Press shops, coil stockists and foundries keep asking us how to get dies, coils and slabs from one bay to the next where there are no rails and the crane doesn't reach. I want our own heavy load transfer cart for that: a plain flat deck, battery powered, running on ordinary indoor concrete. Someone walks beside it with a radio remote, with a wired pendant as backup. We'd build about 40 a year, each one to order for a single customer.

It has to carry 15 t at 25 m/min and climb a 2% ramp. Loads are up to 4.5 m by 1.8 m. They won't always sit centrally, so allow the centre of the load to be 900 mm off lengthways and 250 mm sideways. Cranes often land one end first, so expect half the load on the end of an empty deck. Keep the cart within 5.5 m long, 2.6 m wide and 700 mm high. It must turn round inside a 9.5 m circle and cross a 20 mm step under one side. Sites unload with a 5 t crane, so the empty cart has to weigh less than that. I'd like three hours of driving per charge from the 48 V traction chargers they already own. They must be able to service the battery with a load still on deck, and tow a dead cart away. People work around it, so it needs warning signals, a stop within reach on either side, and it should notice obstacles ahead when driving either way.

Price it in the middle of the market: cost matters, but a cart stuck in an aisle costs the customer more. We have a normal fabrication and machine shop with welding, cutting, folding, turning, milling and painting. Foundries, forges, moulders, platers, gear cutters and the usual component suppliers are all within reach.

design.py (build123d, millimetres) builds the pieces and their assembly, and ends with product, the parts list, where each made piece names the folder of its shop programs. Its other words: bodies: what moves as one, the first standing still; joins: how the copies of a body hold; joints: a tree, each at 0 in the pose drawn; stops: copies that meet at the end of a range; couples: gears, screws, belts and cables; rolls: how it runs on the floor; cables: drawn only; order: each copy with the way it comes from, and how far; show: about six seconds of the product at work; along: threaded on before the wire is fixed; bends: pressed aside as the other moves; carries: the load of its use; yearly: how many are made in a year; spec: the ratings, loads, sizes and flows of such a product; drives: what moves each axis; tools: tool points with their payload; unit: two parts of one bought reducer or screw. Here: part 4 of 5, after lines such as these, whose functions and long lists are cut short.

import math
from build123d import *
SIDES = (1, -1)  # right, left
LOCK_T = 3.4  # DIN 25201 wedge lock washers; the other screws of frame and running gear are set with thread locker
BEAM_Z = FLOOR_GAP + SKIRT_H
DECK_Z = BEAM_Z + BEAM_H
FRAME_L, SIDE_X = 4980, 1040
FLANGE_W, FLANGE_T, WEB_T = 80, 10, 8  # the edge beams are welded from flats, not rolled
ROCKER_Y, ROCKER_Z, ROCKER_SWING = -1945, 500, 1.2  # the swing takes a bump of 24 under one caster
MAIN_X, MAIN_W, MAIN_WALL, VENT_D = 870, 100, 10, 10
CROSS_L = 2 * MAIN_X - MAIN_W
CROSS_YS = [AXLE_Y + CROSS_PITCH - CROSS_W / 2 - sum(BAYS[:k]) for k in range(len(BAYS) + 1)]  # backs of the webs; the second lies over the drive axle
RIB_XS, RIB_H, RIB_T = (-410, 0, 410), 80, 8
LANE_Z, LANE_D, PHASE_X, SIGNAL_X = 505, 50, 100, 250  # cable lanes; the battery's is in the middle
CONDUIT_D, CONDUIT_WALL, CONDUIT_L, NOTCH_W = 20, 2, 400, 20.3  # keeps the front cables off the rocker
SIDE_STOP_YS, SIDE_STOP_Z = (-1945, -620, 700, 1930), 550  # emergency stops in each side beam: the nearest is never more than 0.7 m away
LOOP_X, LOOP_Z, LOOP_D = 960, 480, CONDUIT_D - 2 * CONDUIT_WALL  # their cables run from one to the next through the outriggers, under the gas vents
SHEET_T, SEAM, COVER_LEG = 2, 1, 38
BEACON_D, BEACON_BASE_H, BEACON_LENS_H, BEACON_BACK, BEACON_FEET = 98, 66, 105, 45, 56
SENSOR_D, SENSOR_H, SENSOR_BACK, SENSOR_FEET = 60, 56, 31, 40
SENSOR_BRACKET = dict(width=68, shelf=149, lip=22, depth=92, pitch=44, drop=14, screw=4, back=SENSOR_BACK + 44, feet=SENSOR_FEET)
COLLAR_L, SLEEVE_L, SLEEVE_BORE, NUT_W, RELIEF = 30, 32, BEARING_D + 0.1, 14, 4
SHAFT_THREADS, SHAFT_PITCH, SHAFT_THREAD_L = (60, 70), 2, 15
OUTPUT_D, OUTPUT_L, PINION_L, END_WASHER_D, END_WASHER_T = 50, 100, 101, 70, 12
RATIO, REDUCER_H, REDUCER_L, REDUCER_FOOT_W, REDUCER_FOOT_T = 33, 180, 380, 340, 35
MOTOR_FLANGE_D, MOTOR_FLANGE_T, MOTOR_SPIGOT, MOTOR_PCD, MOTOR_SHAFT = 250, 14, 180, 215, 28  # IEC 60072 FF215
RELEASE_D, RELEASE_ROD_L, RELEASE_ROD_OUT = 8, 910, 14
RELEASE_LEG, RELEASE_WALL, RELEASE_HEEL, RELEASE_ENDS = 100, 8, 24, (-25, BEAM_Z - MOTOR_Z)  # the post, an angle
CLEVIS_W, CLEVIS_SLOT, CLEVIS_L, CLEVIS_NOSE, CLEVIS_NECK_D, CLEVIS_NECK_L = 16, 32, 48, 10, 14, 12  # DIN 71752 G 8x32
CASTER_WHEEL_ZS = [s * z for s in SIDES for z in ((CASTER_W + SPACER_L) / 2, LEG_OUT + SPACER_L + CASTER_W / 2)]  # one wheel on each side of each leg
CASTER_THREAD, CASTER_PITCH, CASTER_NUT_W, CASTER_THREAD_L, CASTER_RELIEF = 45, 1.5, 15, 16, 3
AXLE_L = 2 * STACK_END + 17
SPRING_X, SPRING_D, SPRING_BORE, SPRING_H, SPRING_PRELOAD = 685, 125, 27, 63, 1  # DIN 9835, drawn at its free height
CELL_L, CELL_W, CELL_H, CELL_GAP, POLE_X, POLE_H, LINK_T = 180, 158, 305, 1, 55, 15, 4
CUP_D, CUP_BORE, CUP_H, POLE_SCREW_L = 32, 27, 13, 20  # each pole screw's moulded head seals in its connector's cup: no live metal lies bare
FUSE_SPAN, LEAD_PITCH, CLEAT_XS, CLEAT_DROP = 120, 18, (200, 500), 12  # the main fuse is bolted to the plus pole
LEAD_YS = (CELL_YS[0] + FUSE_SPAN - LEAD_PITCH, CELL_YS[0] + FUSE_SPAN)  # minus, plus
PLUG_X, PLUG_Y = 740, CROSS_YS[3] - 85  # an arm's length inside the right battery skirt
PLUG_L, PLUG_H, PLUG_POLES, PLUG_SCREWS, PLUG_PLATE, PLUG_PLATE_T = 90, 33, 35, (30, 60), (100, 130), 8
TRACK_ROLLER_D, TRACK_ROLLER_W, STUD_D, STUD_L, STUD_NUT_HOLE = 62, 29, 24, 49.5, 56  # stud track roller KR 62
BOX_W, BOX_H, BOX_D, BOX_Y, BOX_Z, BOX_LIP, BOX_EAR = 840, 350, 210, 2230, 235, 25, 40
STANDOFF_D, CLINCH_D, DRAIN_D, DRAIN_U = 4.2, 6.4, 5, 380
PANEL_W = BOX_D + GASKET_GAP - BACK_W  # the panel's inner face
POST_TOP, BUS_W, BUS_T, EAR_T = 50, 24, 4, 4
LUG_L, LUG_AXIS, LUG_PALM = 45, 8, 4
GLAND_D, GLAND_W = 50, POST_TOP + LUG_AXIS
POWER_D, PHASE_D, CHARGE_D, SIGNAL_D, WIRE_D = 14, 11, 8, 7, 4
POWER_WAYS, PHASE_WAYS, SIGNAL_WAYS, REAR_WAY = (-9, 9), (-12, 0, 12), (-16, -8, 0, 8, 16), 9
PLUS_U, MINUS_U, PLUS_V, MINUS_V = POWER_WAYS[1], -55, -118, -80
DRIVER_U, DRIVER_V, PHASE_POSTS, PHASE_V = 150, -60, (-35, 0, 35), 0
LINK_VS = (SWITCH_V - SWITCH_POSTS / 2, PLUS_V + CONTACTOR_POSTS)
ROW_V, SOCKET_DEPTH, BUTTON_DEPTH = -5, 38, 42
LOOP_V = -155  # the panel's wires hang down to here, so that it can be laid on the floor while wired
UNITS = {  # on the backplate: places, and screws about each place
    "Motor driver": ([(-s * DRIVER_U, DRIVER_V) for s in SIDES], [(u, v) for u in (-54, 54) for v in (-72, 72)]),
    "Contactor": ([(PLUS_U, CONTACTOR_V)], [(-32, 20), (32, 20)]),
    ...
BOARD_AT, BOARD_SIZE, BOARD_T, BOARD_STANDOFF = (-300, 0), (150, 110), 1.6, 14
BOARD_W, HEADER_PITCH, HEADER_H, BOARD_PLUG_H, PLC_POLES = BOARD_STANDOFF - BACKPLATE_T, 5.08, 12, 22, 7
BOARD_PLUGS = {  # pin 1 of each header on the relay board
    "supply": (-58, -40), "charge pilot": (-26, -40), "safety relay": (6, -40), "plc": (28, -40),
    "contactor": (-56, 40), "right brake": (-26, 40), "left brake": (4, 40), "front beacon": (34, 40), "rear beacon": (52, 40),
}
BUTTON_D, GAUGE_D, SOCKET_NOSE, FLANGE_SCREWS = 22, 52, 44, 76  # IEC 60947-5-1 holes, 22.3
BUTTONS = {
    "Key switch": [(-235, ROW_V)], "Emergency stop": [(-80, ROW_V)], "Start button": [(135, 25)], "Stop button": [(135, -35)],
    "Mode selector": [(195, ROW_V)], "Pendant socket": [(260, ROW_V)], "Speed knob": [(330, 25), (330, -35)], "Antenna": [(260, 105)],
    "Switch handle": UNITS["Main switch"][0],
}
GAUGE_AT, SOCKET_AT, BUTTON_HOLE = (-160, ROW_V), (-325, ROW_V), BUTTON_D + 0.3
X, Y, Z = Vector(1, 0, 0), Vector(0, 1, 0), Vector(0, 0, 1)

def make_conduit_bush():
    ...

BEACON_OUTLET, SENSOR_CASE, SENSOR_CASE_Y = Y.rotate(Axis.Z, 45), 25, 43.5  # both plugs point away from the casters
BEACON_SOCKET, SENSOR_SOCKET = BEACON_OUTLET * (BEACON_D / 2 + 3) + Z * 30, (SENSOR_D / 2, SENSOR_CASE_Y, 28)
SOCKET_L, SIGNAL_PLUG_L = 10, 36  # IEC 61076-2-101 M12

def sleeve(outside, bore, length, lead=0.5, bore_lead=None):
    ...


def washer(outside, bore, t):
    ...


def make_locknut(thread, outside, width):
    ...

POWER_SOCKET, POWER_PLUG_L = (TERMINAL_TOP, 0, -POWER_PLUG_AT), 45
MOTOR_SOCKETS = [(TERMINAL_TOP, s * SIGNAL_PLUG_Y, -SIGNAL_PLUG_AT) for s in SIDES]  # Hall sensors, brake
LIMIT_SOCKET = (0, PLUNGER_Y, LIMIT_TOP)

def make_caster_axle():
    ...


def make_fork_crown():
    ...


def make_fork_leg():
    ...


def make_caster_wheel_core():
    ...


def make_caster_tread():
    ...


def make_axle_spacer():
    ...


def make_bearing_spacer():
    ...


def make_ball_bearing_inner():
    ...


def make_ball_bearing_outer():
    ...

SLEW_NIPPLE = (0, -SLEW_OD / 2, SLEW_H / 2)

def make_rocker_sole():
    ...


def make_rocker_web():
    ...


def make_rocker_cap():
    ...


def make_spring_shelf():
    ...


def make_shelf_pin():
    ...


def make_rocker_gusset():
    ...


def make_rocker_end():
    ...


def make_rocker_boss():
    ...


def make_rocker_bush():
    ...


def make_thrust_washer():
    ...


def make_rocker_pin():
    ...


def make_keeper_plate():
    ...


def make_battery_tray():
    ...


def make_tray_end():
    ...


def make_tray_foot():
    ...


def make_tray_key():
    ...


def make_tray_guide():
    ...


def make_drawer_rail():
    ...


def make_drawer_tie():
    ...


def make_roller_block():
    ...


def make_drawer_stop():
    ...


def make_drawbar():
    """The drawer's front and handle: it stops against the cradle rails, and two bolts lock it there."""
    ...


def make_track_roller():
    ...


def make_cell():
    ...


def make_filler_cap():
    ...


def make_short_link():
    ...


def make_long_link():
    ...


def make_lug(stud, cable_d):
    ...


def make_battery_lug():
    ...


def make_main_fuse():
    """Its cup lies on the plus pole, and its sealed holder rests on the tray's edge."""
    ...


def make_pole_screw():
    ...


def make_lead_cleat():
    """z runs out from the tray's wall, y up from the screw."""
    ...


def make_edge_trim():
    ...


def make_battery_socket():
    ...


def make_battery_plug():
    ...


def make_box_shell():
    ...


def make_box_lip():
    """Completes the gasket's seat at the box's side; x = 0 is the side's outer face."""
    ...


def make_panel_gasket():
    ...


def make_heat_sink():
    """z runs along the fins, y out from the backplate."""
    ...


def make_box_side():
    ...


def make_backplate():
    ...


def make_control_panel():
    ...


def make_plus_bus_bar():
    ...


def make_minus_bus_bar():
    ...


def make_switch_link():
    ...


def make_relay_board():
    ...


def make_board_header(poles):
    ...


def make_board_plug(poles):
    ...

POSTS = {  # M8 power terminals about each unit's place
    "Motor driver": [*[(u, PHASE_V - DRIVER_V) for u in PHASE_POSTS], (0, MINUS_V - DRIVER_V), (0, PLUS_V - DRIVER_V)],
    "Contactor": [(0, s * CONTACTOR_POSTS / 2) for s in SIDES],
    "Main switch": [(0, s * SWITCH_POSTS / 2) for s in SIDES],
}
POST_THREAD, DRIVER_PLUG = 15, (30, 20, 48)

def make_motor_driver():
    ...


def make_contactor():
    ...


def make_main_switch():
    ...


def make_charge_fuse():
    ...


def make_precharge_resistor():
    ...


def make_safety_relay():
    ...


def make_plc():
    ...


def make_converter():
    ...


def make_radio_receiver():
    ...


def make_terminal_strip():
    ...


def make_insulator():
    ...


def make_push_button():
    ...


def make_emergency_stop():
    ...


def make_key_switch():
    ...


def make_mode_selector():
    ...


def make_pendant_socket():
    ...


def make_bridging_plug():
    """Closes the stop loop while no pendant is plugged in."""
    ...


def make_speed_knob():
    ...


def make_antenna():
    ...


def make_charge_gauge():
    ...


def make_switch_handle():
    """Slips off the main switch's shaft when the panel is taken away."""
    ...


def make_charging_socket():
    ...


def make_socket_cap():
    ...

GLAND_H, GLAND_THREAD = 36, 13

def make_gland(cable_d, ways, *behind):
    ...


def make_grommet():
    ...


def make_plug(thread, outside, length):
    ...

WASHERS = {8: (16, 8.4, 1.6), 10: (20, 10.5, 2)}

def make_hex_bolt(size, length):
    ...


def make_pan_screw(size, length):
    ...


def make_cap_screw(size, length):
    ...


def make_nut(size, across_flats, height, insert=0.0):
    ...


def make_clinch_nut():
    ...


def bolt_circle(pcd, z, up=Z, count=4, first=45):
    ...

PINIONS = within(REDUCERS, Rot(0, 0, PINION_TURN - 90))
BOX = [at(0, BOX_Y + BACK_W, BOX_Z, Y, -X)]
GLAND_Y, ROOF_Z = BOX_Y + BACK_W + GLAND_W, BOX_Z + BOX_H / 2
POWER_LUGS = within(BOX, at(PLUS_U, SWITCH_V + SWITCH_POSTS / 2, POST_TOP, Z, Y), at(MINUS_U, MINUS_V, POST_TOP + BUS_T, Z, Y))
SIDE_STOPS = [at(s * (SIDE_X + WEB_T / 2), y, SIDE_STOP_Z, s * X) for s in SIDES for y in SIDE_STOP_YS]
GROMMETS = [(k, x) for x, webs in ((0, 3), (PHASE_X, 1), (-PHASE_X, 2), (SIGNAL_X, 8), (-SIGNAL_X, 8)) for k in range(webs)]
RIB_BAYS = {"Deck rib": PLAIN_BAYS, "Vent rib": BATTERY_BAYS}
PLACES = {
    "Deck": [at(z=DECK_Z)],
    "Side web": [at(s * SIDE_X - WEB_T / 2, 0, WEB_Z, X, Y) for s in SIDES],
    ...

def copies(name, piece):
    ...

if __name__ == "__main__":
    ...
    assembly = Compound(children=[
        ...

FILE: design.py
        *copies("Inner ring bolt", make_hex_bolt(12, 65)),  # Inner ring bolt
        *copies("Outer ring screw", make_cap_screw(12, 65)),  # Outer ring screw
        *copies("Caster locknut", make_locknut(CASTER_THREAD, 65, CASTER_NUT_W)),  # Caster locknut
        *copies("Fork crown", make_fork_crown()),  # Fork crown
        *copies("Fork leg", make_fork_leg()),  # Fork leg
        *copies("Caster axle", make_caster_axle()),  # Caster axle
        *copies("Axle spacer", make_axle_spacer()),  # Axle spacer
        *copies("Caster wheel core", make_caster_wheel_core()),  # Caster wheel core
        *copies("Caster tread", make_caster_tread()),  # Caster tread
        *copies("Ball bearing inner ring", make_ball_bearing_inner()),  # Ball bearing inner ring
        *copies("Ball bearing outer ring", make_ball_bearing_outer()),  # Ball bearing outer ring
        *copies("Bearing spacer", make_bearing_spacer()),  # Bearing spacer
        *copies("Caster washer", washer(39, 21.4, LOCK_T)),  # Caster washer
        *copies("Caster bolt", make_hex_bolt(20, 50)),  # Caster bolt
        *copies("Rocker sole", make_rocker_sole()),  # Rocker sole
        *copies("Rocker web", make_rocker_web()),  # Rocker web
        *copies("Rocker cap", make_rocker_cap()),  # Rocker cap
        *copies("Rocker gusset", make_rocker_gusset()),  # Rocker gusset
        *copies("Rocker end", make_rocker_end()),  # Rocker end
        *copies("Spring shelf", make_spring_shelf()),  # Spring shelf
        *copies("Shelf pin", make_shelf_pin()),  # Shelf pin
        *copies("Rocker spring", sleeve(SPRING_D, SPRING_BORE, SPRING_H, 1)),  # Rocker spring
        *copies("Rocker boss", make_rocker_boss()),  # Rocker boss
        *copies("Rocker bush", make_rocker_bush()),  # Rocker bush
        *copies("Thrust washer", make_thrust_washer()),  # Thrust washer
        *copies("Rocker pin", make_rocker_pin()),  # Rocker pin
        *copies("Keeper plate", make_keeper_plate()),  # Keeper plate
        *copies("Keeper bolt", make_hex_bolt(10, 30)),  # Keeper bolt
        *copies("Battery tray", make_battery_tray()),  # Battery tray
        *copies("Tray end", make_tray_end()),  # Tray end
        *copies("Tray foot", make_tray_foot()),  # Tray foot
        *copies("Tray key", make_tray_key()),  # Tray key
        *copies("Tray washer", washer(*WASHERS[10])),  # Tray washer
        *copies("Tray bolt", make_hex_bolt(10, 20)),  # Tray bolt
        *copies("Rail bolt", make_hex_bolt(12, 20)),  # Rail bolt
        *copies("Drawer stop", make_drawer_stop()),  # Drawer stop
        *copies("Drawer rail", make_drawer_rail()),  # Drawer rail
        *copies("Roller block", make_roller_block()),  # Roller block
        *copies("Track roller", make_track_roller()),  # Track roller
        *copies("Roller nut", make_nut(STUD_D, 36, 12)),  # Roller nut
        *copies("Drawer tie", make_drawer_tie()),  # Drawer tie
        *copies("Tray guide", make_tray_guide()),  # Tray guide
        *copies("Drawbar", make_drawbar()),  # Drawbar
        *copies("Drawer bolt", make_hex_bolt(12, 25)),  # Drawer bolt
        *copies("Cell", make_cell()),  # Cell
        *copies("Filler cap", make_filler_cap()),  # Filler cap
        *copies("Short link", make_short_link()),  # Short link
        *copies("Long link", make_long_link()),  # Long link
        *copies("Battery lug", make_battery_lug()),  # Battery lug
        *copies("Pole screw", make_pole_screw()),  # Pole screw
        *copies("Main fuse", make_main_fuse()),  # Main fuse
        *copies("Lead cleat", make_lead_cleat()),  # Lead cleat
        *copies("Cleat screw", make_pan_screw(5, 12)),  # Cleat screw
        *copies("Edge trim", make_edge_trim()),  # Edge trim
        *copies("Battery socket", make_battery_socket()),  # Battery socket
        *copies("Battery plug", make_battery_plug()),  # Battery plug
        *copies("Socket screw", make_cap_screw(6, 40)),  # Socket screw
        *copies("Box shell", make_box_shell()),  # Box shell
        *copies("Box side", make_box_side()),  # Box side
        *copies("Box lip", make_box_lip()),  # Box lip
        *copies("Box bolt", make_hex_bolt(10, 20)),  # Box bolt
        *copies("Clinch nut", make_clinch_nut()),  # Clinch nut
        *copies("Backplate nut", make_clinch_nut()),  # Backplate nut
        *copies("Heat sink", make_heat_sink()),  # Heat sink
        *copies("Sink screw", make_pan_screw(5, 16)),  # Sink screw
        *copies("Backplate", make_backplate()),  # Backplate
        *copies("Backplate screw", make_pan_screw(5, 16)),  # Backplate screw
        *copies("Motor driver", make_motor_driver()),  # Motor driver
        *copies("Contactor", make_contactor()),  # Contactor
        *copies("Main switch", make_main_switch()),  # Main switch
        *copies("Charge fuse", make_charge_fuse()),  # Charge fuse
        *copies("Precharge resistor", make_precharge_resistor()),  # Precharge resistor
        *copies("Safety relay", make_safety_relay()),  # Safety relay
        *copies("PLC", make_plc()),  # PLC
        *copies("Converter", make_converter()),  # Converter
        *copies("Radio receiver", make_radio_receiver()),  # Radio receiver
        *copies("Terminal strip", make_terminal_strip()),  # Terminal strip
        *copies("Unit screw", make_pan_screw(4, 10)),  # Unit screw
        *copies("Insulator", make_insulator()),  # Insulator
        *copies("Plus bus bar", make_plus_bus_bar()),  # Plus bus bar
        *copies("Minus bus bar", make_minus_bus_bar()),  # Minus bus bar
        *copies("Switch link", make_switch_link()),  # Switch link
        *copies("Phase lug", make_lug(8, PHASE_D)),  # Phase lug
        *copies("Power lug", make_lug(8, POWER_D)),  # Power lug
        *copies("Terminal bolt", make_hex_bolt(8, 16)),  # Terminal bolt
        *copies("Board standoff", washer(STANDOFF_D, 3, BOARD_STANDOFF)),  # Board standoff
        *copies("Relay board", make_relay_board()),  # Relay board
        *copies("Board header", make_board_header(2)),  # Board header
        *copies("Board plug", make_board_plug(2)),  # Board plug
        *copies("Command header", make_board_header(PLC_POLES)),  # Command header
        *copies("Command plug", make_board_plug(PLC_POLES)),  # Command plug
        *copies("Board screw", make_pan_screw(3, 8)),  # Board screw
        *copies("Control panel", make_control_panel()),  # Control panel
        *copies("Panel gasket", make_panel_gasket()),  # Panel gasket
        *copies("Switch handle", make_switch_handle()),  # Switch handle
        *copies("Panel screw", make_pan_screw(5, 12)),  # Panel screw
        *copies("Key switch", make_key_switch()),  # Key switch
        *copies("Emergency stop", make_emergency_stop()),  # Emergency stop
        *copies("Start button", make_push_button()),  # Start button
        *copies("Stop button", make_push_button()),  # Stop button
        *copies("Mode selector", make_mode_selector()),  # Mode selector
        *copies("Pendant socket", make_pendant_socket()),  # Pendant socket
        *copies("Bridging plug", make_bridging_plug()),  # Bridging plug
        *copies("Speed knob", make_speed_knob()),  # Speed knob
        *copies("Antenna", make_antenna()),  # Antenna
        *copies("Button nut", make_nut(BUTTON_D, 26, 5)),  # Button nut
        *copies("Charge gauge", make_charge_gauge()),  # Charge gauge
        *copies("Gauge nut", make_nut(GAUGE_D, 60, 8)),  # Gauge nut
        *copies("Charging socket", make_charging_socket()),  # Charging socket
        *copies("Socket cap", make_socket_cap()),  # Socket cap
        *copies("Flange screw", make_pan_screw(4, 10)),  # Flange screw
        *copies("Power gland", make_gland(POWER_D, POWER_WAYS)),  # Power gland
        *copies("Phase gland", make_gland(PHASE_D, PHASE_WAYS)),  # Phase gland
        *copies("Signal gland", make_gland(SIGNAL_D, SIGNAL_WAYS, REAR_WAY)),  # Signal gland
        *copies("Gland nut", make_nut(GLAND_D, 60, 8)),  # Gland nut
        *copies("Grommet", make_grommet()),  # Grommet
        *copies("Loop bush", make_conduit_bush()),  # Loop bush
        *copies("Motor plug", make_plug(40, 48, POWER_PLUG_L)),  # Motor plug
        *copies("Signal plug", make_plug(12, 17, SIGNAL_PLUG_L)),  # Signal plug
    ])


# ================================================================ wiring

def point(place, x=0.0, y=0.0, z=0.0):
    return (place * Pos(x, y, z)).position


def in_box(u, v, w):
    return point(BOX[0], u, v, w)


def cable(d, points, colour="black"):
    """Straight runs between the points, with bends of three and a half diameters' radius."""
    points = [Vector(p) for p in points]
    runs = [(b - a).normalized() for a, b in zip(points, points[1:])]
    way = [(points[0], runs[0])]
    for corner, before, after in zip(points[1:], runs, runs[1:]):
        back = 3.5 * d * math.tan(math.radians(before.get_angle(after)) / 2)
        way += [(corner - before * back, before), (corner + after * back, after)]
    way.append((points[-1], runs[-1]))
    return {"d": d, "finish": f"{colour} rubber", "through": [["frame", [round(c, 2) for c in p], [round(c, 4) for c in run]] for p, run in way]}


def across_box(start, end, level, d):
    """From one terminal out to a level between the units and the panel, along the box, and to the other."""
    square = min(abs(start[0] - end[0]), abs(start[1] - end[1])) > 7.5 * d
    return [in_box(*p) for p in (start, (*start[:2], level), *[(start[0], end[1], level)] * square, (*end[:2], level), end)]


def to_panel(start, end, level, d, low=LOOP_V):
    """From a terminal out to a level, down to the box's floor, and up again behind the panel."""
    behind = end[2] - 3.5 * d - 1
    return [in_box(*p) for p in (start, (*start[:2], level), (start[0], low, level), (end[0], low, behind), (*end[:2], behind), end)]


def on_unit(unit, u, v, w, copy=0):
    place = UNITS[unit][0][copy]
    return place[0] + u, place[1] + v, w


def on_plc(k):
    return on_unit("PLC", 14 * (k % 7 - 3), 40 if k < 7 else -40, 70)


def on_strip(k):
    return on_unit("Terminal strip", 11.8 * (k - 4.5), 0, 22)


def on_safety(k):
    return on_unit("Safety relay", 10 * (k % 8 - 3.5), 19 if k < 8 else -19, 60)

def on_board(plug):
    return BOARD_AT[0] + BOARD_PLUGS[plug][0] + HEADER_PITCH / 2, BOARD_AT[1] + BOARD_PLUGS[plug][1], BOARD_W + BOARD_T + BOARD_PLUG_H


def on_driver(copy, header):
    return on_unit("Motor driver", header * DRIVER_PLUG[0], *DRIVER_PLUG[1:], copy)


def on_button(button, copy=0, du=0):
    u, v = BUTTONS[button][copy]
    return u + du, v, PANEL_W - BUTTON_DEPTH


def power_cables():
    plug_z = BEAM_Z - PLUG_PLATE_T - PLUG_H / 2
    ends = ([in_box(POWER_WAYS[0], 135, GLAND_W), in_box(MINUS_U, 30, GLAND_W + BUS_T), point(POWER_LUGS[1], LUG_L, 0, LUG_AXIS)], [point(POWER_LUGS[0], LUG_L, 0, LUG_AXIS)])
    for s, lug, near, end, colour in zip(SIDES, PLACES["Battery lug"], LEAD_YS, ends, ("black", "red")):
        pole, lane, start = PLUG_X + s * PLUG_POLES / 2, s * POWER_WAYS[1], point(lug, LUG_L, 0, LUG_AXIS)
        over_edge, far = [(start.X, near, start.Z)] * (s > 0), CROSS_YS[3] + 110 + lane
        yield cable(POWER_D, [start, *over_edge, (CLEAT_XS[1] + 60, near, start.Z), (pole, near, plug_z), (pole, PLUG_Y - PLUG_L, plug_z)], colour)
        yield cable(POWER_D, [(pole, PLUG_Y + PLUG_L, plug_z), (pole, far, plug_z), (lane, far + 260, LANE_Z), (lane, GLAND_Y, LANE_Z), *end], colour)
    for s, plug in zip(SIDES, PLACES["Motor plug"]):
        top = point(plug, z=POWER_PLUG_L)
        for way, post in zip(PHASE_WAYS, PHASE_POSTS):
            x, u = s * PHASE_X + way, -s * DRIVER_U - post
            yield cable(PHASE_D, [top + X * way, top + X * way + Z * 15, (x, top.Y, LANE_Z), (x, GLAND_Y, LANE_Z),
                                  in_box(-x, 138, GLAND_W), in_box(u, PHASE_V + LUG_L + 24, GLAND_W), in_box(u, PHASE_V + LUG_L, GLAND_W)], "orange")
    fuse_in, fuse_out = (on_unit("Charge fuse", 0, s * 25, 24) for s in SIDES)
    plus, minus = ((SOCKET_AT[0] + s * 8, SOCKET_AT[1], PANEL_W - SOCKET_DEPTH) for s in SIDES)
    yield cable(CHARGE_D, [point(POWER_LUGS[0], 0, -10, LUG_PALM), in_box(*fuse_in[:2], POST_TOP + LUG_PALM), in_box(*fuse_in)], "red")
    yield cable(CHARGE_D, to_panel(fuse_out, plus, 76, CHARGE_D, LOOP_V + 10), "red")
    yield cable(CHARGE_D, to_panel((MINUS_U - 22, MINUS_V, POST_TOP + BUS_T), minus, 84, CHARGE_D, LOOP_V - 8))


def signal_cables():
    def into_box(x, end, level, behind=0):
        return [(x, GLAND_Y + behind, LANE_Z), *across_box((-x, 120 + behind, GLAND_W + behind), end, level, SIGNAL_D)]

    tips, leads = ([point(plug, z=SIGNAL_PLUG_L + out) for plug in PLACES["Signal plug"]] for out in (0, 35))
    for k, (s, side) in enumerate(zip(SIDES, ("right", "left"))):
        for n, way, end, level in zip((2 * k, 2 * k + 1), SIGNAL_WAYS[:2][::-s], (on_driver(k, -s), on_board(f"{side} brake")), (108, 116)):
            x = s * (SIGNAL_X + way)
            yield cable(SIGNAL_D, [tips[n], leads[n], (tips[n].X + s * 20, tips[n].Y, LANE_Z), (x, CROSS_YS[k] - 40, LANE_Z), *into_box(x, end, level)], "grey")
    over_rocker = DECK_Z - NOTCH_W / 2
    for s, n, end in ((1, 4, on_board("front beacon")), (-1, 6, on_plc(0))):
        x = s * SIGNAL_X
        yield cable(SIGNAL_D, [tips[n], leads[n], (x, leads[n].Y, over_rocker), (x, ROCKER_Y + 300, over_rocker), (x, CROSS_YS[-1] - 120, LANE_Z), *into_box(x, end, 124)], "grey")
    for s, n, end in ((-1, 5, on_board("rear beacon")), (1, 7, on_plc(7))):
        rise = [(leads[n].X, GLAND_Y + REAR_WAY, z) for z in (leads[n].Z, LANE_Z)]
        yield cable(SIGNAL_D, [tips[n], leads[n], *rise, *into_box(s * SIGNAL_X, end, 132, REAR_WAY)], "grey")
    under_beam, (outside, inside) = BEAM_Z - 15, (MAIN_X + side * (MAIN_W / 2 + 40) for side in SIDES)
    down = [(SIDE_X + WEB_T / 2 - SHEET_T - BUTTON_DEPTH, SIDE_STOP_Z), (LOOP_X, SIDE_STOP_Z), (LOOP_X, LOOP_Z)]
    for s in SIDES:
        for front, rear in zip(SIDE_STOP_YS, SIDE_STOP_YS[1:]):
            yield cable(SIGNAL_D, [*[(s * across, front + 8, z) for across, z in down], *[(s * across, rear - 8, z) for across, z in reversed(down)]], "yellow")
    for s, stop, end in zip(SIDES, SIDE_STOPS[1::len(SIDE_STOP_YS)], (on_safety(0), on_safety(7))):
        back, x = point(stop, z=-SHEET_T - BUTTON_DEPTH), SIGNAL_X + SIGNAL_WAYS[3]
        run = [(outside, back.Z), (outside, under_beam), (inside, under_beam), (x, LANE_Z)]
        yield cable(SIGNAL_D, [back, *[(s * across, back.Y, z) for across, z in run], *into_box(s * x, end, 140)], "yellow")
    for s, tip, end in ((-1, tips[8], on_safety(14)), (1, tips[9], on_safety(9))):
        x, in_bay = SIGNAL_X + SIGNAL_WAYS[4], tip.Y + 95
        run = [(abs(tip.X), tip.Y, under_beam), (MAIN_X, tip.Y, under_beam), (inside, in_bay, under_beam), (x, in_bay, LANE_Z)]
        yield cable(SIGNAL_D, [tip, *[(s * across, y, z) for across, y, z in run], *into_box(s * x, end, 148)], "yellow")


BOX_WIRES = [
    ((PLUS_U, sum(LINK_VS) / 2, POST_TOP + BUS_T), on_strip(9), "red"),
    ((MINUS_U - 45, MINUS_V, POST_TOP + BUS_T), on_strip(7), "black"),
    (on_unit("Converter", -15, -30, 32), on_strip(1), "red"),
    (on_unit("Converter", 15, -30, 32), on_board("supply"), "blue"),
    (on_unit("Converter", 15, 30, 32), on_safety(1), "blue"),
    (on_board("safety relay"), on_safety(8), "yellow"),
    (on_unit("Radio receiver", -15, 0, 42), on_safety(2), "yellow"),
    (on_unit("Contactor", 18, 20, 44), on_safety(3), "yellow"),
    *[(on_unit("Motor driver", s * (DRIVER_PLUG[0] + 8), *DRIVER_PLUG[1:], k), on_safety(4 + k), "yellow") for k, s in enumerate(SIDES)],
    (on_strip(8), on_safety(15), "red"),
    (on_unit("Precharge resistor", 0, 18, 18), on_safety(6), "red"),
    (on_unit("Precharge resistor", 0, -18, 18), (DRIVER_U / 2, PLUS_V, POST_TOP + BUS_T), "red"),
    (on_board("contactor"), on_unit("Contactor", -18, 20, 44), "blue"),
    (on_board("plc"), on_plc(8), "blue"),
    (on_driver(0, 1), on_plc(9), "blue"),
    (on_driver(1, -1), on_plc(10), "blue"),
    (on_unit("Radio receiver", 15, -30, 42), on_plc(6), "blue"),
]
PANEL_WIRES = [
    (on_strip(5), on_button("Key switch"), "red"),
    (on_strip(3), (*GAUGE_AT, PANEL_W - BUTTON_DEPTH), "red"),
    (on_board("charge pilot"), (SOCKET_AT[0], SOCKET_AT[1] + 12, PANEL_W - SOCKET_DEPTH), "yellow"),
    (on_safety(10), on_button("Emergency stop"), "yellow"),
    (on_safety(11), on_button("Pendant socket", du=-4), "yellow"),
    (on_safety(12), on_button("Mode selector", du=-4), "yellow"),
    (on_safety(13), on_button("Start button", du=-4), "yellow"),
    (on_unit("Radio receiver", 0, 35, 42), on_button("Antenna"), "black"),
    (on_plc(1), on_button("Start button", du=4), "blue"),
    (on_plc(3), on_button("Stop button"), "blue"),
    (on_plc(4), on_button("Mode selector", du=4), "blue"),
    (on_plc(11), on_button("Pendant socket", du=4), "blue"),
    (on_plc(2), on_button("Speed knob", 0, -4), "blue"),
    (on_plc(13), on_button("Speed knob", 1, 4), "blue"),
]


# ================================================================ pieces, bodies, joins and order

def every(*names):
    return [f"{name}-{k + 1}" for name in names for k in range(len(PLACES[name]))]


def share(k, *names, of=2):
    """The k-th of equal shares of each piece's copies: with two shares, the right side's and the left side's."""
    return [c for name in names for c in every(name)[k * len(PLACES[name]) // of:(k + 1) * len(PLACES[name]) // of]]


def made(material, finish, *names, **words):
    return {name: {"folder": name.lower().replace(" ", "_"), "material": material, "finish": finish, **words} for name in names}


def bought(what, finish, grams, material="steel", **words):
    return {"bought": what, "finish": finish, "material": material, "grams": grams, **words}


def standard(what, *names):
    return {name: {"bought": what} for name in names}


def thread(d, pitch, start, way, length, male=False):
    return {"male": male, "d": d, "pitch": pitch, "from": Vector(start), "to": Vector(start) + way * length}


def posts(unit):
    return [thread(8, 1.25, (*p, POST_TOP), -Z, POST_THREAD) for p in POSTS[unit]]


S235, S355, DC01, C45, CRMO = "mild steel S235", "structural steel S355", "steel DC01", "steel C45", "alloy steel 42CrMo4"
YELLOW, GREY, DARK, BLUE, BLACK = "#f7c600 paint", "#636567 paint", "#34373a paint", "#27508c paint", "black plastic"
REDUCER = "gearbox, in-line helical reducer size 87, 33:1, 1550 N m, reinforced output bearings for 27 kN overhung, slotted feet, IEC 100 input, oil filled"
MOTOR = "brushless DC brake motor 48 V 3 kW 1500 rpm IP44, 45 N m peak, B5 flange, Hall sensors, 24 V spring brake 30 N m"
SLEWING_RING = "sealed four-point ball slewing bearing 342x486x56, static 560 kN axial or 53 kN m tilting"
LIMIT_SWITCH = "limit switch EN 50047 with roller plunger, two positively opening contacts, 24 V 3 A, M12 socket"
BEACON, SENSOR = "sound and light beacon 24 V 10 W", "infrared obstacle sensor 24 V 2 W, 0.3 to 3 m"
CELL, CONNECTOR = "flooded lead-acid traction cell 2 V 330 Ah", "keyed battery connector pair 350 A"
TWO_POLES, SEVEN_POLES = (f"keyed board connector pair, pitch 5.08, {n} poles, 12 A" for n in (2, PLC_POLES))
NECK = [thread(BUTTON_D, 1, (0, 0, 0), -Z, 14, True)]
GLAND = [thread(GLAND_D, 1.5, (0, 0, 0), -Z, GLAND_THREAD, True)]

PIECES = {
    **made(S235, YELLOW, "Deck", "Side web", "Side flange", "End web", "End flange", "Main beam", "Cross member", "Deck rib", "End rib", "Outrigger", "Lifting lug",
           "Conduit", "Drive bed", "Pedestal web", "Pedestal tie", "Pedestal gusset", "Bearing pad", "Jack lug", "Cradle post", "Box bar",
           "Vent rib", "Bearer rib", "Tail rib", "Vent tube", "Release post", "Guard baffle", "Plug plate", "Skirt hanger", "Seam hanger", "Corner hanger"),
    **made(S355, YELLOW, "Rocker bearer", "Pivot eye", "Rocker stop", "Spring seat"),
    **made(DC01, GREY, "Front beacon skirt", "Front sensor skirt", "Rear beacon skirt", "Rear sensor skirt", "Side skirt", "Battery skirt", "Corner cover",
           "Right drive skirt", "Left drive skirt", "Guard band", "Guard cheek", "Guard back", "Guard lid"),
    **made(DC01, "#eeede6 paint", "Beacon bracket"),
    **made(DC01, "zinc steel", "Sensor bracket"),
    **made("aluminium 6061-T6", "aluminium", "Backplate"),
    **made("aluminium 6063-T6", "black anodised aluminium", "Heat sink"),
    **made("foam", "black foam", "Panel gasket"),  # closed-cell EPDM
    **made("cast steel", DARK, "Drive wheel core"),
    **made("cast iron", DARK, "Caster wheel core"),
    **made("rubber PU", "#8fa832 rubber", "Drive tread", "Caster tread"),  # cast polyurethane, 93 Shore A
    **made(C45, "blackened steel", "Drive shaft", "Seal sleeve", "Wheel sprocket", "Motor sprocket", "Rocker pin"),
    **made(CRMO, "blackened steel", "Caster axle"),  # quenched and tempered bar; on a bump one overhung wheel bears the whole caster
    **made("ductile iron", BLUE, "Bearing housing"),
    **made(S235, BLUE, "Seal cover", "Blind cover"),
    **made(S235, "zinc steel", "End washer", "Axle spacer", "Bearing spacer", "Keeper plate", "Release cam"),
    **made(S355, DARK, "Caster plate", "Fork crown", "Fork leg", "Rocker sole", "Rocker web", "Rocker gusset", "Rocker cap", "Rocker end", "Rocker boss", "Spring shelf", "Shelf pin"),
    **made("phosphor bronze", "bronze", "Rocker bush"),
    **made("stainless steel 304", "stainless steel", "Thrust washer"),
    **made(S235, "black paint", "Battery tray", "Tray end", "Tray foot", "Tray key", "Tray guide", "Drawer tie", "Drawbar", "Roller block", "Drawer stop"),
    **made(S355, "black paint", "Cradle rail", "Drawer rail"),
    **made(DC01, "#45484b paint", "Box shell", "Box side", "Box lip", "Control panel"),
    **made("copper", "copper", "Plus bus bar", "Minus bus bar", "Switch link"),
    **made("FR4", "green plastic", "Relay board"),

    "Beacon base": bought(BEACON, "#ecebe4 plastic", 330, "ABS", threads=[thread(12, 1, BEACON_SOCKET, BEACON_OUTLET, SOCKET_L, True), *[thread(4, 0.7, (s * BEACON_FEET / 2, 0, 0), Z, 10) for s in SIDES]]),
    "Beacon lens": bought(BEACON, "#c4120f plastic", 90, "PC"),
    "Sensor body": bought(SENSOR, "aluminium", 170, "aluminium", threads=[thread(12, 1, SENSOR_SOCKET, X, SOCKET_L, True),
                                                                        *[thread(4, 0.7, (s * SENSOR_FEET / 2, SENSOR_BRACKET["back"] - SENSOR_BACK, 0), Z, 10) for s in SIDES]]),
    "Sensor hood": bought(SENSOR, "#24161a plastic", 80, "PC"),
    "Wheel key": bought("parallel key DIN 6885 A 22x14x160", "steel", 375),
    "Sprocket key": bought("parallel key DIN 6885 A 18x11x63", "steel", 92),
    "Output key": bought("parallel key DIN 6885 A 14x9x90", "steel", 86),
    "Motor key": bought("parallel key DIN 6885 A 8x7x50", "steel", 21),
    "Roller bearing inner ring": bought("spherical roller bearing 22214 W33, 70x125x31", "steel", 950),
    "Roller bearing outer ring": bought("spherical roller bearing 22214 W33, 70x125x31", "steel", 600),
    "Ball bearing inner ring": bought("ball bearing 6310-2RS C3, 50x110x27", "steel", 540),
    "Ball bearing outer ring": bought("ball bearing 6310-2RS C3, 50x110x27", "steel", 540),
    "Slewing ring inner": bought(SLEWING_RING, "steel", 13500),
    "Slewing ring outer": bought(SLEWING_RING, "steel", 15000, threads=[thread(10, 1, SLEW_NIPPLE, Y, 10)]),
    "Rocker spring": bought("polyurethane spring DIN 9835 125x27x63, 95 Shore A, 6 kN/mm", "#b5401e rubber", 880, "rubber"),
    "Track roller": bought("sealed needle track roller KR 62, stud M24x1.5", "steel", 790, threads=[thread(STUD_D, 1.5, (0, 0, -STUD_L), Z, 25, True)]),
    "Shaft seal": bought("radial shaft seal DIN 3760 A 90x110x12", "black rubber", 75, "rubber NBR"),
    "Grease nipple": bought("grease nipple DIN 71412 A M10x1", "zinc steel", 6, threads=[thread(10, 1, (0, 0, 0), -Z, 5.5, True)]),
    "Bearing locknut": bought("self-locking shaft nut KMK 14, M70x2", "steel", 290, threads=[thread(SHAFT_THREADS[1], SHAFT_PITCH, (0, 0, 0), Z, NUT_W)]),
    "Sprocket locknut": bought("self-locking shaft nut KMK 12, M60x2", "steel", 220, threads=[thread(SHAFT_THREADS[0], SHAFT_PITCH, (0, 0, 0), Z, NUT_W)]),
    "Caster locknut": bought("slotted shaft nut with nylon insert GUK M45x1.5", "steel", 140, threads=[thread(CASTER_THREAD, CASTER_PITCH, (0, 0, 0), Z, CASTER_NUT_W)]),
    "Chain": bought("duplex roller chain ISO 606 16B-2, 44 links", "blackened steel", 6000),
    "Reducer case": bought(REDUCER, BLUE, 52000, "cast iron", threads=[thread(12, 1.75, p.position, Z, MOTOR_FLANGE_T + 4) for p in bolt_circle(MOTOR_PCD, -REDUCER_L)]),
    "Reducer output": bought(REDUCER, "steel", 9500, threads=[thread(16, 2, (0, 0, OUTPUT_L), -Z, 36)]),
    "Reducer input": bought(REDUCER, "steel", 2600),
    "Motor stator": bought(MOTOR, BLUE, 19000, "aluminium", threads=[thread(40, 1.5, POWER_SOCKET, X, SOCKET_L, True), *[thread(12, 1, p, X, SOCKET_L, True) for p in MOTOR_SOCKETS]]),
    "Motor rotor": bought(MOTOR, "steel", 8500),
    "Brake hub": bought(MOTOR, "blackened steel", 220),
    "Brake disc": bought(MOTOR, "#5a4632 plastic", 240, "aluminium"),
    "Brake plate": bought(MOTOR, "steel", 900),
    "Brake coil": bought(MOTOR, "zinc steel", 3600),
    "Brake release": bought(MOTOR, "zinc steel", 220),
    "Motor fan": bought(MOTOR, BLACK, 120, "PA6"),
    "Fan cowl": bought(MOTOR, BLUE, 900),
    "Release clevis": bought("clevis DIN 71752 G 8x32, M8", "zinc steel", 54, threads=[thread(RELEASE_D, 1.25, (0, 0, CLEVIS_L), -Z, CLEVIS_L - CLEVIS_SLOT)]),
    "Clevis pin": bought("headed and grooved pin 8 for a DIN 71752 clevis", "zinc steel", 9),
    "Release switch": bought(LIMIT_SWITCH, "#d01818 plastic", 70, "PBT-GF30", threads=[thread(12, 1, LIMIT_SOCKET, Z, SOCKET_L, True)]),
    "Switch plunger": bought(LIMIT_SWITCH, "steel", 12),

    "Cell": bought(CELL, "#1f7a62 plastic", 20000, "PP", threads=[thread(10, 1.5, (s * POLE_X, 0, CELL_H + POLE_H), -Z, 20) for s in SIDES]),
    "Filler cap": bought(CELL, "#e8b860 plastic", 20, "PP"),
    "Short link": bought("insulated cell connector 50 mm2, 71 long", "#3a3d42 rubber", 70, "copper"),
    "Long link": bought("insulated cell connector 50 mm2, 159 long", "#3a3d42 rubber", 120, "copper"),
    "Battery lug": bought("insulated end connector 50 mm2, M10", "#3a3d42 rubber", 45, "copper"),
    "Pole screw": bought("insulated battery pole screw M10x20, with moulded 22 mm head and sealing collar", BLACK, 28, threads=[thread(10, 1.5, (0, 0, 0), -Z, POLE_SCREW_L, True)]),
    "Power lug": bought("cable lug 50 mm2, M8", "zinc steel", 35, "copper"),
    "Phase lug": bought("cable lug 25 mm2, M8", "zinc steel", 25, "copper"),
    "Battery socket": bought(CONNECTOR, "#2b55a8 plastic", 250, "PC"),
    "Battery plug": bought(CONNECTOR, "#2b55a8 plastic", 250, "PC"),
    "Motor driver": bought("brushless motor driver 48 V, 80 A rated, 200 A peak, Hall and enable inputs", "aluminium", 1400, "aluminium", threads=posts("Motor driver")),
    "Contactor": bought("DC contactor 48 V 200 A, 400 A for a minute, with mirror contact, coil 24 V 12 W", BLACK, 700, "PBT-GF30", threads=posts("Contactor")),
    "Main fuse": bought("slow fuse 200 A 80 V in a sealed holder for a battery pole", "#c9c4b4 plastic", 220, "PBT-GF30", threads=[thread(10, 1.5, (FUSE_SPAN, 0, 0), -Z, 19)]),
    "Lead cleat": bought("twin cable cleat 2 x 14, with M5 insert", BLACK, 55, "PP", threads=[thread(5, 0.8, (0, 0, 0), Z, 12)]),
    "Edge trim": bought("clip-on edge trim for 4 mm sheet, 60 long", "black rubber", 7, "rubber EPDM"),
    "Charge fuse": bought("fuse 63 A 80 V in its holder", "#c9c4b4 plastic", 70, "PBT-GF30"),
    "Precharge resistor": bought("metal-clad wirewound precharge resistor, 47 ohm, pulse duty", "aluminium", 40, "aluminium"),
    "Safety relay": bought("two-channel safety relay 24 V 2 W with cross-fault check, monitored reset and 4 force-guided contacts of 6 A", "#e2a800 plastic", 260, "PC"),
    "PLC": bought("PLC 24 V 10 W, 18 inputs, 12 transistor outputs, 2 analogue inputs and outputs", "#4b5560 plastic", 400, "PC"),
    "Converter": bought("DC-DC converter 48 V to 24 V 10 A", "aluminium", 300, "aluminium"),
    "Radio receiver": bought("radio remote receiver 24 V 3 W with two stop contacts", "#e2a800 plastic", 250, "ABS"),
    "Terminal strip": bought("terminal strip, 10 ways, with 10 A control fuse", "grey plastic", 140, "PA6"),
    "Insulator": bought("bus bar insulator 50 high, M8 and M6", "#a5231c plastic", 60, "PBT-GF30", threads=[thread(8, 1.25, (0, 0, POST_TOP), -Z, POST_THREAD), thread(6, 1, (0, 0, 0), -Z, 8, True)]),
    "Board header": bought(TWO_POLES, "green plastic", 1, "PA6"),
    "Board plug": bought(TWO_POLES, "green plastic", 3, "PA6"),
    "Command header": bought(SEVEN_POLES, "green plastic", 3, "PA6"),
    "Command plug": bought(SEVEN_POLES, "green plastic", 11, "PA6"),
    "Key switch": bought("key switch 22 mm, 48 V 10 A", "chrome", 70, threads=NECK),
    **dict.fromkeys(("Emergency stop", "Side stop"), bought("latching emergency stop switch 22 mm, two contacts, 24 V 6 A", "#d01818 plastic", 70, "PA6", threads=NECK)),
    "Start button": bought("push button switch 22 mm, green, two contacts, 24 V 3 A", "#1c9440 plastic", 40, "PA6", threads=NECK),
    "Stop button": bought("push button switch 22 mm, red, 24 V 3 A", "#d01818 plastic", 40, "PA6", threads=NECK),
    "Mode selector": bought("selector switch 22 mm, three contacts, 24 V 3 A", BLACK, 45, "PA6", threads=NECK),
    "Pendant socket": bought("keyed panel socket 22 mm, 12 poles, 5 A", "chrome", 45, threads=[*NECK, thread(24, 1, (0, 0, 16), -Z, 10, True)]),
    "Bridging plug": bought("keyed plug with coupling nut M24x1, 12 poles, 5 A, its stop poles bridged", "chrome", 40, threads=[thread(24, 1, (0, 0, 7), Z, 9)]),
    "Speed knob": bought("panel potentiometer 22 mm, 10 kilohm, with knob", BLACK, 45, "PA6", threads=NECK),
    "Antenna": bought("panel stub antenna 433 MHz", BLACK, 50, "ABS", threads=NECK),
    **dict.fromkeys(("Button nut", "Side stop nut"), bought("panel nut M22x1", "zinc steel", 8, threads=[thread(BUTTON_D, 1, (0, 0, 0), Z, 5)])),
    "Charge gauge": bought("charge gauge 48 V, 52 mm", BLACK, 90, "ABS", threads=[thread(GAUGE_D, 1.5, (0, 0, 0), -Z, 14, True)]),
    "Gauge nut": bought("panel nut M52x1.5", BLACK, 10, "PA6", threads=[thread(GAUGE_D, 1.5, (0, 0, 0), Z, 8)]),
    "Main switch": bought("base-mounted rotary main switch 48 V 350 A with 8 mm square shaft", BLACK, 480, "PBT-GF30", threads=posts("Main switch")),
    "Switch handle": bought("door coupling handle 22 mm for an 8 mm square shaft", "#d01818 plastic", 80, "PA6", threads=NECK),
    "Socket cap": bought("push-on dust cap 44", "black rubber", 12, "rubber EPDM"),
    "Charging socket": bought("keyed female charging socket 48 V 63 A, with a 6 A pilot contact that the plug opens", BLACK, 160, "PA6", threads=[thread(4, 0.7, (s * FLANGE_SCREWS / 2, 0, 0), -Z, 10) for s in SIDES]),
    "Power gland": bought("cable gland M50, insert 2 x 14", BLACK, 90, "PA6", threads=GLAND),
    "Phase gland": bought("cable gland M50, insert 3 x 11", BLACK, 90, "PA6", threads=GLAND),
    "Signal gland": bought("cable gland M50, insert 6 x 7", BLACK, 90, "PA6", threads=GLAND),
    "Gland nut": bought("gland locknut M50x1.5", BLACK, 10, "PA6", threads=[thread(GLAND_D, 1.5, (0, 0, 0), Z, 8)]),
    "Grommet": bought("cable grommet for a 50 hole in 8 plate", "black rubber", 14, "rubber EPDM"),
    **dict.fromkeys(("Conduit bush", "Loop bush"), bought("push-in conduit end bush for a 16 bore", "black rubber", 3, "rubber EPDM")),
    "Motor plug": bought("keyed power plug M40, 3 poles, 200 A", "zinc steel", 260, threads=[thread(40, 1.5, (0, 0, 0), Z, SOCKET_L + 1)]),
    "Signal plug": bought("keyed plug M12, 5 poles, 4 A", BLACK, 20, "PA6", threads=[thread(12, 1, (0, 0, 0), Z, SOCKET_L + 1)]),

    **standard("ISO7045 M6x10", "Skirt screw"),
    **standard("ISO7045 M5x16", "Backplate screw", "Sink screw"),
    **standard("ISO7045 M5x12", "Beacon bracket screw", "Panel screw", "Cleat screw"),
    **standard("ISO7045 M5x8", "Lid screw"),
    **standard("ISO7045 M4x35", "Switch screw"),
    **standard("ISO7045 M4x10", "Sensor bracket screw", "Shelf screw", "Unit screw", "Flange screw"),
    **standard("ISO7045 M3x8", "Board screw"),
    **standard("ISO4017 M8x16", "Guard bolt", "Terminal bolt"),
    **standard("ISO4017 M8x25", "Cover bolt"),
    **standard("ISO4017 M10x20", "Box bolt", "Tray bolt"),
    **standard("ISO4017 M10x30", "Keeper bolt"),
    **standard("ISO4017 M12x20", "Rail bolt"),
    **standard("ISO4017 M12x25", "Drawer bolt"),
    **standard("ISO4017 M12x65", "Inner ring bolt"),
    **standard("ISO4017 M12x70", "Jack screw"),
    **standard("ISO4017 M16x40", "End bolt"),
    **standard("ISO4017 M16x55", "Foot bolt"),
    **standard("ISO4017 M20x50", "Caster bolt"),
    **standard("ISO4017 M20x55", "Housing bolt"),
    **standard("ISO4762 M6x40", "Socket screw"),
    **standard("ISO4762 M12x30", "Motor screw"),
    **standard("ISO4762 M12x65", "Outer ring screw"),
    **standard("ISO10511 M4", "Sensor bracket nut"),
    **standard("ISO7040 M5", "Beacon bracket nut"),
    **standard("ISO4032 M12", "Jack nut"),
    **standard("ISO4032 M8", "Clevis nut", "Cam nut"),
    **standard("ISO7040 M8", "Release nut"),
    **standard("ISO4035 M24x1.5", "Roller nut"),
    **standard("ISO7089 M8", "Release washer"),
    **standard("ISO7089 M10", "Tray washer"),
    **standard(f"ROD M8x{RELEASE_ROD_L}", "Release rod"),
    **{name: bought("wedge lock washer DIN 25201 M16, wide", "zinc steel", 12) for name in ("Foot washer", "End lock washer")},
    **{name: bought("wedge lock washer DIN 25201 M20, wide", "zinc steel", 20) for name in ("Housing washer", "Caster washer")},
    **standard("ISO2338 10x24", "Housing dowel", "Guide dowel"),
    **standard("DIN6799 6", "Clevis clip"),
    **standard("CLINCH M5", "Clinch nut", "Backplate nut", "Lid nut"),
    **standard("STANDOFF M3x14", "Board standoff"),
}

NAMES = ("right", "left")
CASTER_NAMES = [f"{side} caster wheel {n + 1}" for side in NAMES for n in range(len(CASTER_WHEEL_ZS))]
BODIES = {
    "frame": every("Deck"),
    **{f"{side} wheel": share(k, "Drive wheel core", "Drive tread", "Drive shaft", "Wheel key", "Sprocket key", "Seal sleeve", "Roller bearing inner ring",
                              "Bearing locknut", "Sprocket locknut", "Wheel sprocket") for k, side in enumerate(NAMES)},
    **{f"{side} output": share(k, "Reducer output", "Motor sprocket", "Output key", "End washer", "End lock washer", "End bolt") for k, side in enumerate(NAMES)},
    **{f"{side} rotor": share(k, "Motor rotor", "Motor key", "Reducer input", "Brake hub", "Brake disc", "Motor fan") for k, side in enumerate(NAMES)},
    "rocker": every("Rocker sole", "Rocker web", "Rocker gusset", "Rocker cap", "Rocker end", "Rocker boss", "Rocker bush", "Spring shelf", "Shelf pin", "Rocker spring",
                    "Caster plate", "Slewing ring inner", "Inner ring bolt", "Caster washer", "Caster bolt"),
    **{f"{side} fork": share(k, "Fork crown", "Fork leg", "Slewing ring outer", "Outer ring screw", "Caster axle", "Axle spacer", "Bearing spacer",
                             "Ball bearing inner ring", "Caster locknut") + [every("Grease nipple")[k - 2]] for k, side in enumerate(NAMES)},
    **{name: share(k, "Caster wheel core", "Caster tread", "Ball bearing outer ring", of=len(CASTER_NAMES)) for k, name in enumerate(CASTER_NAMES)},
}


def each_to(many, few, how="weld"):
    """Joins every copy of one list to every copy of the other."""
    return [[a, b, how] for a in many for b in few]


def dealt(many, few, how="weld"):
    """Joins equal runs of one list to the copies of the other, in turn."""
    return [[a, few[k * len(few) // len(many)], how] for k, a in enumerate(many)]


LOWER_SIDES, LOWER_ENDS = every("Side flange")[::2], every("End flange")[::2]
RIBS = (*RIB_BAYS, "Bearer rib", "End rib", "Tail rib")
JOINS = [  # welds are MAG, and TIG on the 2 mm sheet
    *each_to(every("Cross member", "Rocker bearer", "End web"), every("Main beam")),
    *dealt(every("Side flange"), every("Side web")), *dealt(every("End flange"), every("End web")),
    *each_to(every("End web"), every("Side web")), *each_to(LOWER_ENDS, LOWER_SIDES),
    *dealt(every("Outrigger"), every("Main beam")), *dealt(every("Outrigger"), every("Side web")), *dealt(every("Lifting lug"), every("Side web")),
    *[j for rib, bays in RIB_BAYS.items() for end in (0, 1) for j in dealt(every(rib), len(RIB_XS) * [f"Cross member-{k + end}" for k in bays])],
    *each_to(every("End rib"), ["End web-1", "Rocker bearer-1"]), *each_to(every("Bearer rib"), ["Cross member-8", "Rocker bearer-2"]),
    *each_to(every("Tail rib"), ["Cross member-1", "End web-2"]), *dealt(every("Spring seat"), every("Rocker stop")),
    *dealt(every("Vent tube"), every("Main beam")), *dealt(every("Vent tube"), every("Side web")), *dealt(every("Release post"), LOWER_SIDES[::-1]),
    *each_to(every("Rocker stop", "Spring seat", "Conduit"), every("Rocker bearer")), *dealt(every("Pivot eye"), every("Rocker bearer")),
    *each_to(["Deck-1"], every("Main beam", "Cross member", "Rocker bearer", "End web", *RIBS) + every("Side flange")[1::2]),
    *dealt(every("Drive bed"), every("Main beam")), *dealt(every("Drive bed"), [share(k, "Outrigger")[1] for k in range(2)]), *dealt(every("Drive bed"), LOWER_SIDES),
    *each_to(every("Drive bed"), ["Cross member-2"]), *dealt(every("Drive bed"), ["Cross member-1", "Cross member-3"]),
    *[j for name in ("Pedestal web", "Pedestal tie", "Pedestal gusset", "Jack lug", "Guard baffle") for j in dealt(every(name), every("Drive bed"))],
    *[j for k in range(2) for j in each_to(share(k, "Pedestal web", "Bearing pad"), share(k, "Pedestal tie"))],
    *[j for name in ("Pedestal web", "Bearing pad") for j in dealt(every("Pedestal gusset"), every(name)[::2])], *dealt(every("Bearing pad"), every("Pedestal web")),
    *dealt(every("Cradle post"), 2 * every("Main beam")), *dealt(every("Roller block"), every("Cradle rail", "Drawer rail")), *dealt(every("Drawer stop"), every("Cradle rail")),
    *each_to(every("Drawer tie", "Drawbar"), every("Drawer rail")), *dealt(every("Tray guide"), every("Drawer tie")[:2]), ["Tray key-1", "Tray foot-1", "weld"],
    *each_to(every("Box bar"), ["Cross member-1", "End flange-3"]), ["Plug plate-1", "Cross member-4", "weld"],
    *dealt(every("Skirt hanger")[:4], LOWER_ENDS), *dealt(every("Skirt hanger")[4:], LOWER_SIDES),
    ["Seam hanger-1", LOWER_ENDS[0], "weld"], *dealt(every("Seam hanger")[1:], LOWER_SIDES), *dealt(every("Corner hanger"), LOWER_SIDES[::-1] + LOWER_SIDES),
    *dealt(every("Guard cheek", "Guard back"), 2 * every("Guard band")), *each_to(every("Box side", "Box lip"), ["Box shell-1"]), *dealt(every("Box lip"), every("Box side")),
    *each_to(every("Tray end"), ["Battery tray-1"]), *dealt(every("Tray foot"), every("Tray end")),
    *dealt(every("Fork leg"), every("Fork crown")),
    *each_to(every("Rocker web"), every("Rocker sole", "Rocker cap", "Rocker boss", "Rocker end", "Spring shelf")),
    *dealt(every("Spring shelf"), every("Rocker end")), *dealt(every("Shelf pin"), every("Spring shelf")),
    *dealt(every("Rocker gusset"), every("Rocker web")), *each_to(every("Rocker gusset"), ["Rocker sole-1"]),

    *dealt(every("Drive tread"), every("Drive wheel core"), "overmould"), *dealt(every("Caster tread"), every("Caster wheel core"), "overmould"),
    *dealt(every("Drive wheel core"), every("Drive shaft"), "press"),  # a transition fit: key and locknut hold the wheel
    *dealt(every("Roller bearing inner ring"), every("Drive shaft"), "press"),
    *dealt(every("Shaft seal"), every("Bearing housing", "Seal cover"), "press"), *dealt(every("Housing dowel"), every("Bearing housing"), "press"),
    *dealt(every("Wheel sprocket"), every("Drive shaft"), "press"),
    *dealt(every("Guide dowel"), every("Drive bed"), "press"), ["Socket cap-1", "Charging socket-1", "press"],
    *dealt(every("Rocker spring"), every("Shelf pin"), "press"), *dealt(every("Clevis clip"), every("Clevis pin"), "snap"),
    ["Edge trim-1", "Battery tray-1", "clamp"], ["Panel gasket-1", "Control panel-1", "glue"],
    *dealt(every("Ball bearing outer ring"), every("Caster wheel core"), "press"), *each_to(every("Rocker bush"), ["Rocker boss-1"], "press"),
    *each_to(every("Backplate nut", "Clinch nut")[:-2], ["Box shell-1"], "press"), *dealt(every("Clinch nut")[-2:], every("Box lip"), "press"),
    *dealt(every("Lid nut"), every("Guard cheek"), "press"), *each_to(every("Board standoff"), ["Backplate-1"], "press"),
    *dealt(every("Conduit bush"), every("Conduit"), "press"),
    *[[grommet, f"Cross member-{k + 1}", "snap"] for grommet, (k, _) in zip(every("Grommet"), GROMMETS)],
    *dealt(every("Loop bush"), [c for k in range(2) for c in share(k, "Outrigger")[1:-1]], "press"),
    *each_to(every("Board header", "Command header"), ["Relay board-1"], "solder"),
    *each_to(every("Cell"), ["Battery tray-1"], "rests"),
]


def put(what, way=None, travel=0, **words):
    return {"put": [what] if isinstance(what, str) else what, **({} if way is None else {"from": way, "travel": travel}), **words}


def group(name, steps, way=None, travel=0, **words):
    return [{"group": name, "steps": steps}, put("@" + name, way, travel, **words)]


def frame_steps():
    yield put("Main beam-2")
    yield put(every("Cross member", "Rocker bearer"), X, 100)
    yield put(every("Pivot eye"), path=[-Y * 40, -Z * 200])
    for k in range(3):
        yield put(share(k, *RIBS, of=3), X, CROSS_L)
    yield put("Main beam-1", X, 100)
    yield put(every("Rocker stop", "Conduit"), Z, 200)
    yield put(every("Spring seat"), Z, 50)
    for k, s in enumerate(SIDES):
        yield from group(f"end beam {k + 1}", [put(share(k, "End web")), put(share(k, "End flange"), -s * Y, 50)], -s * Y, 100)
    for k, s in enumerate(SIDES):
        yield put(share(k, "Outrigger"), s * X, 200)
        yield from group(f"{NAMES[k]} side beam", [put(share(k, "Side web")), *[put(c, way, 50) for c, way in zip(share(k, "Side flange"), (-Z, Z))],
                                                   put(share(k, "Lifting lug"), s * X, 80)], s * X, 150)
        yield put(share(k, "Vent tube"), s * X, 300)
    for k in range(2):
        yield from group(f"{NAMES[k]} pedestal", [put(share(k, "Drive bed")), *[put(share(k, name), -Z, 200) for name in
                                                  ("Pedestal web", "Pedestal tie", "Pedestal gusset", "Bearing pad", "Jack lug", "Guard baffle")]], -Z, 100)
    yield put("Deck-1", Z, 100)
    yield put(every("Cradle post", "Release post", "Box bar", "Plug plate", "Skirt hanger", "Seam hanger", "Corner hanger"), -Z, 450)
    yield put(every("Grommet", "Loop bush"), -Y, 40)
    yield from (put(share(k, "Side stop"), s * X, 100) for k, s in enumerate(SIDES))
    yield from (put(share(k, "Side stop nut"), path=[-s * X * 60, -Z * 200]) for k, s in enumerate(SIDES))
    for k, s in enumerate(SIDES):
        yield put(every("Conduit bush")[k::2], path=[-s * Y * 30, -Z * 620])


def wheel_set_steps(k, out):
    mine = lambda *names: share(k, *names)
    yield put(mine("Drive shaft"))
    yield put(mine("Wheel key"), Z, 40)
    yield from group(f"{NAMES[k]} drive wheel", [put(mine("Drive wheel core")), put(mine("Drive tread"), in_place="poured")], out, 320)
    for n, way in ((2 * k + 1, -out), (2 * k + 2, out)):
        if way == out:
            yield put(f"Seal sleeve-{n}", way, 120)
        yield from group(f"housing {n}", [put(f"Bearing housing-{n}"), put(f"Shaft seal-{n}", way, 80), put(f"Grease nipple-{n}", -Z, 30),
                                          put(share(n - 1, "Housing dowel", of=4), Z, 30)], way, 220)
        yield put([f"Roller bearing inner ring-{n}", f"Roller bearing outer ring-{n}"], way, 200)
    yield put(mine("Bearing locknut"), out, 40)
    yield put(mine("Blind cover"), out, 40)
    yield put(mine("Cover bolt")[4:], out, 40)
    yield put(mine("Seal sleeve")[0], -out, 150)
    yield from group(f"{NAMES[k]} seal cover", [put(mine("Seal cover")), put(f"Shaft seal-{k + 5}", out, 40)], -out, 150)
    yield put(mine("Cover bolt")[:4], -out, 130)
    for key, s in zip(mine("Sprocket key"), SIDES):
        yield put(key, s * Z, 160)
    yield put(mine("Wheel sprocket"), -out, 120)
    yield put(mine("Sprocket locknut"), -out, 40)

def drive_steps(k, s):
    mine, out = lambda *names: share(k, *names), s * X
    yield put(mine("Guide dowel"), -Z, 400)
    yield from group(f"{NAMES[k]} jack", [put(mine("Jack screw")), put(mine("Jack nut"), s * Y, 80)], -s * Y, 60)
    yield from group(f"{NAMES[k]} wheel set", list(wheel_set_steps(k, out)), -Z, 400)
    yield put(mine("Housing washer"), -Z, 260)
    yield put(mine("Housing bolt"), -Z, 320)
    motor = [put(mine("Motor stator", "Motor rotor", "Brake hub", "Brake disc", "Brake plate", "Brake coil", "Brake release", "Motor fan", "Fan cowl")),
             put(mine("Motor key"), Z, 150)]
    yield from group(f"{NAMES[k]} gearmotor", [
        put(mine("Reducer case", "Reducer output", "Reducer input")), *group(f"{NAMES[k]} motor", motor, -out, 100), put(mine("Motor screw"), -out, 400),
        put(mine("Output key"), point(PINIONS[k], 1) - point(PINIONS[k]), 40), put(mine("Motor sprocket"), out, 100), put(mine("End washer"), out, 30),
        put(mine("End lock washer"), out, 30), put(mine("End bolt"), out, 60)], -Z, 450)
    yield put(mine("Foot washer"), -Z, 400)
    yield put(mine("Foot bolt"), -Z, 450)
    yield put(mine("Chain"), in_place="opened")
    yield from group(f"{NAMES[k]} guard", [put(mine("Guard cheek")), put(mine("Lid nut"), -out, 20), put(mine("Guard band"), -out, 30), put(mine("Guard back"), -out, 30),
                                           put(mine("Guard lid"), out, 20), put(mine("Lid screw"), out, 20)], -Z, 450)
    yield put(mine("Guard bolt"), -Z, 450)
    yield put(mine("Motor plug") + every("Signal plug")[2 * k:2 * k + 2], path=[Z * 15, -s * Y * 160, -Z * 500])


def release_steps(k, s):
    mine, out = lambda *names: share(k, *names), -s * X
    inner_nut, outer_nut = mine("Cam nut")
    yield from group(f"{NAMES[k]} release rod", [put(mine("Release rod")), put(mine("Clevis nut"), -out, 30), put(mine("Release clevis"), -out, 30), put(inner_nut, out, 110),
                                                 put(mine("Release cam"), out, 110), put(outer_nut, out, 70)], path=[-out * (RELEASE_ROD_OUT + RELEASE_WALL + 1), s * Y * 30, -Z * 300])
    yield put(mine("Clevis pin"), path=[Z * 30, s * Y * 30, -Z * 300])
    yield put(mine("Clevis clip"), path=[-out * 15, -Z * 300])
    yield put(mine("Release washer"), out, 40)
    yield put(mine("Release nut"), out, 40)
    yield put(mine("Release switch", "Switch plunger"), s * Y, 120)
    yield put(mine("Switch screw"), s * Y, 120)
    yield put(every("Signal plug")[k - 2], path=[Z * 15, s * Y * 120, -Z * 400])


def caster_steps(k):
    def wheel(n, way, travel):
        rings = lambda end: [f"Ball bearing {ring} ring-{2 * n + end}" for ring in ("inner", "outer")]
        return group(CASTER_NAMES[n], [put(f"Caster wheel core-{n + 1}"), put(f"Caster tread-{n + 1}", in_place="poured"), put(rings(2), -X, 50),
                                       put(f"Bearing spacer-{n + 1}", X, 100), put(rings(1), X, 50)], way, travel)

    mine, first, spacers = lambda *names: share(k, *names), k * len(CASTER_WHEEL_ZS), share(k, "Axle spacer")
    yield put(mine("Caster plate"))
    yield put(mine("Slewing ring inner", "Slewing ring outer"), -Z, 50)
    yield put(mine("Inner ring bolt"), -Z, 100)
    yield put(every("Grease nipple")[k - 2], -Y, 30)
    yield from group(f"{NAMES[k]} welded fork", [put(mine("Fork crown")), put(mine("Fork leg"), -Z, 50)], -Z, 50)
    yield put(mine("Outer ring screw"), Z, 100)
    for n in (first, first + 2):
        yield from wheel(n, -Z, 260)
    yield put(spacers[:3], -Z, 220)
    yield from group(f"{NAMES[k]} caster axle", [put(mine("Caster axle")), put(spacers[5], -X, AXLE_L + 20), *wheel(first + 1, -X, AXLE_L + 20),
                                                 put(spacers[3], -X, AXLE_L)], X, AXLE_L)
    yield put(spacers[4], -X, 160)
    yield from wheel(first + 3, -X, 160)
    yield put(spacers[6], -X, 40)
    yield put(mine("Caster locknut"), -X, 40)


def rocker_steps():
    yield put("Rocker sole-1")
    for name in ("Rocker web", "Rocker end", "Rocker gusset"):
        yield put(every(name), Z, 180)
    yield put("Rocker boss-1", -Y, 320)
    for name in ("Rocker cap", "Spring shelf", "Shelf pin"):
        yield put(every(name), Z, 100)
    for k, s in enumerate(SIDES):
        yield put(share(k, "Rocker bush"), -s * Y, 100)
        yield from group(f"{NAMES[k]} caster", list(caster_steps(k)), -Z, 50)
    yield put(every("Caster washer"), -Z, 400)
    yield put(every("Caster bolt"), -Z, 450)
    yield put(every("Rocker spring"), Z, 80)


def box_steps():
    yield put("Box shell-1")
    yield put(every("Clinch nut")[:-2], path=[-Y * 10, X * BOX_W])
    yield put(every("Backplate nut"), -Y, 20)
    for k, s in enumerate(SIDES):
        yield put(share(k, "Box side"), s * X, 50)
        yield from group(f"{NAMES[k]} box lip", [put(share(k, "Box lip")), put(every("Clinch nut")[k - 2], -Y, 20)], Y, 30)
    yield put(every("Power gland", "Phase gland", "Signal gland"), Z, 30)
    yield put(every("Gland nut"), -Z, 25)
    pairs = zip(every("Board header", "Command header"), every("Board plug", "Command plug"))
    yield from group("backplate", [
        put("Backplate-1"), put(every("Board standoff"), -Y, 20), put(every("Heat sink"), -Y, 30), put(every("Sink screw"), Y, 30), put(every(*UNITS, "Insulator"), Y, 100),
        *group("relay board", [put("Relay board-1"), *[put(list(pair), Y, 40) for pair in pairs]], Y, 100), put(every("Unit screw", "Board screw"), Y, 100),
        put(every("Plus bus bar", "Minus bus bar", "Switch link"), Y, 50), put(every("Phase lug", "Power lug"), Y, 50), put(every("Terminal bolt"), Y, 50)], Y, 300)
    yield put(every("Backplate screw"), Y, 220)
    yield from group("control panel", [
        put("Control panel-1"), put(every(*BUTTONS, "Charge gauge"), Y, 60), put(every("Button nut", "Gauge nut", "Charging socket", "Panel gasket"), -Y, 90),
        put(every("Flange screw", "Bridging plug", "Socket cap"), Y, 60)], Y, 100)
    yield put(every("Panel screw"), Y, 60)
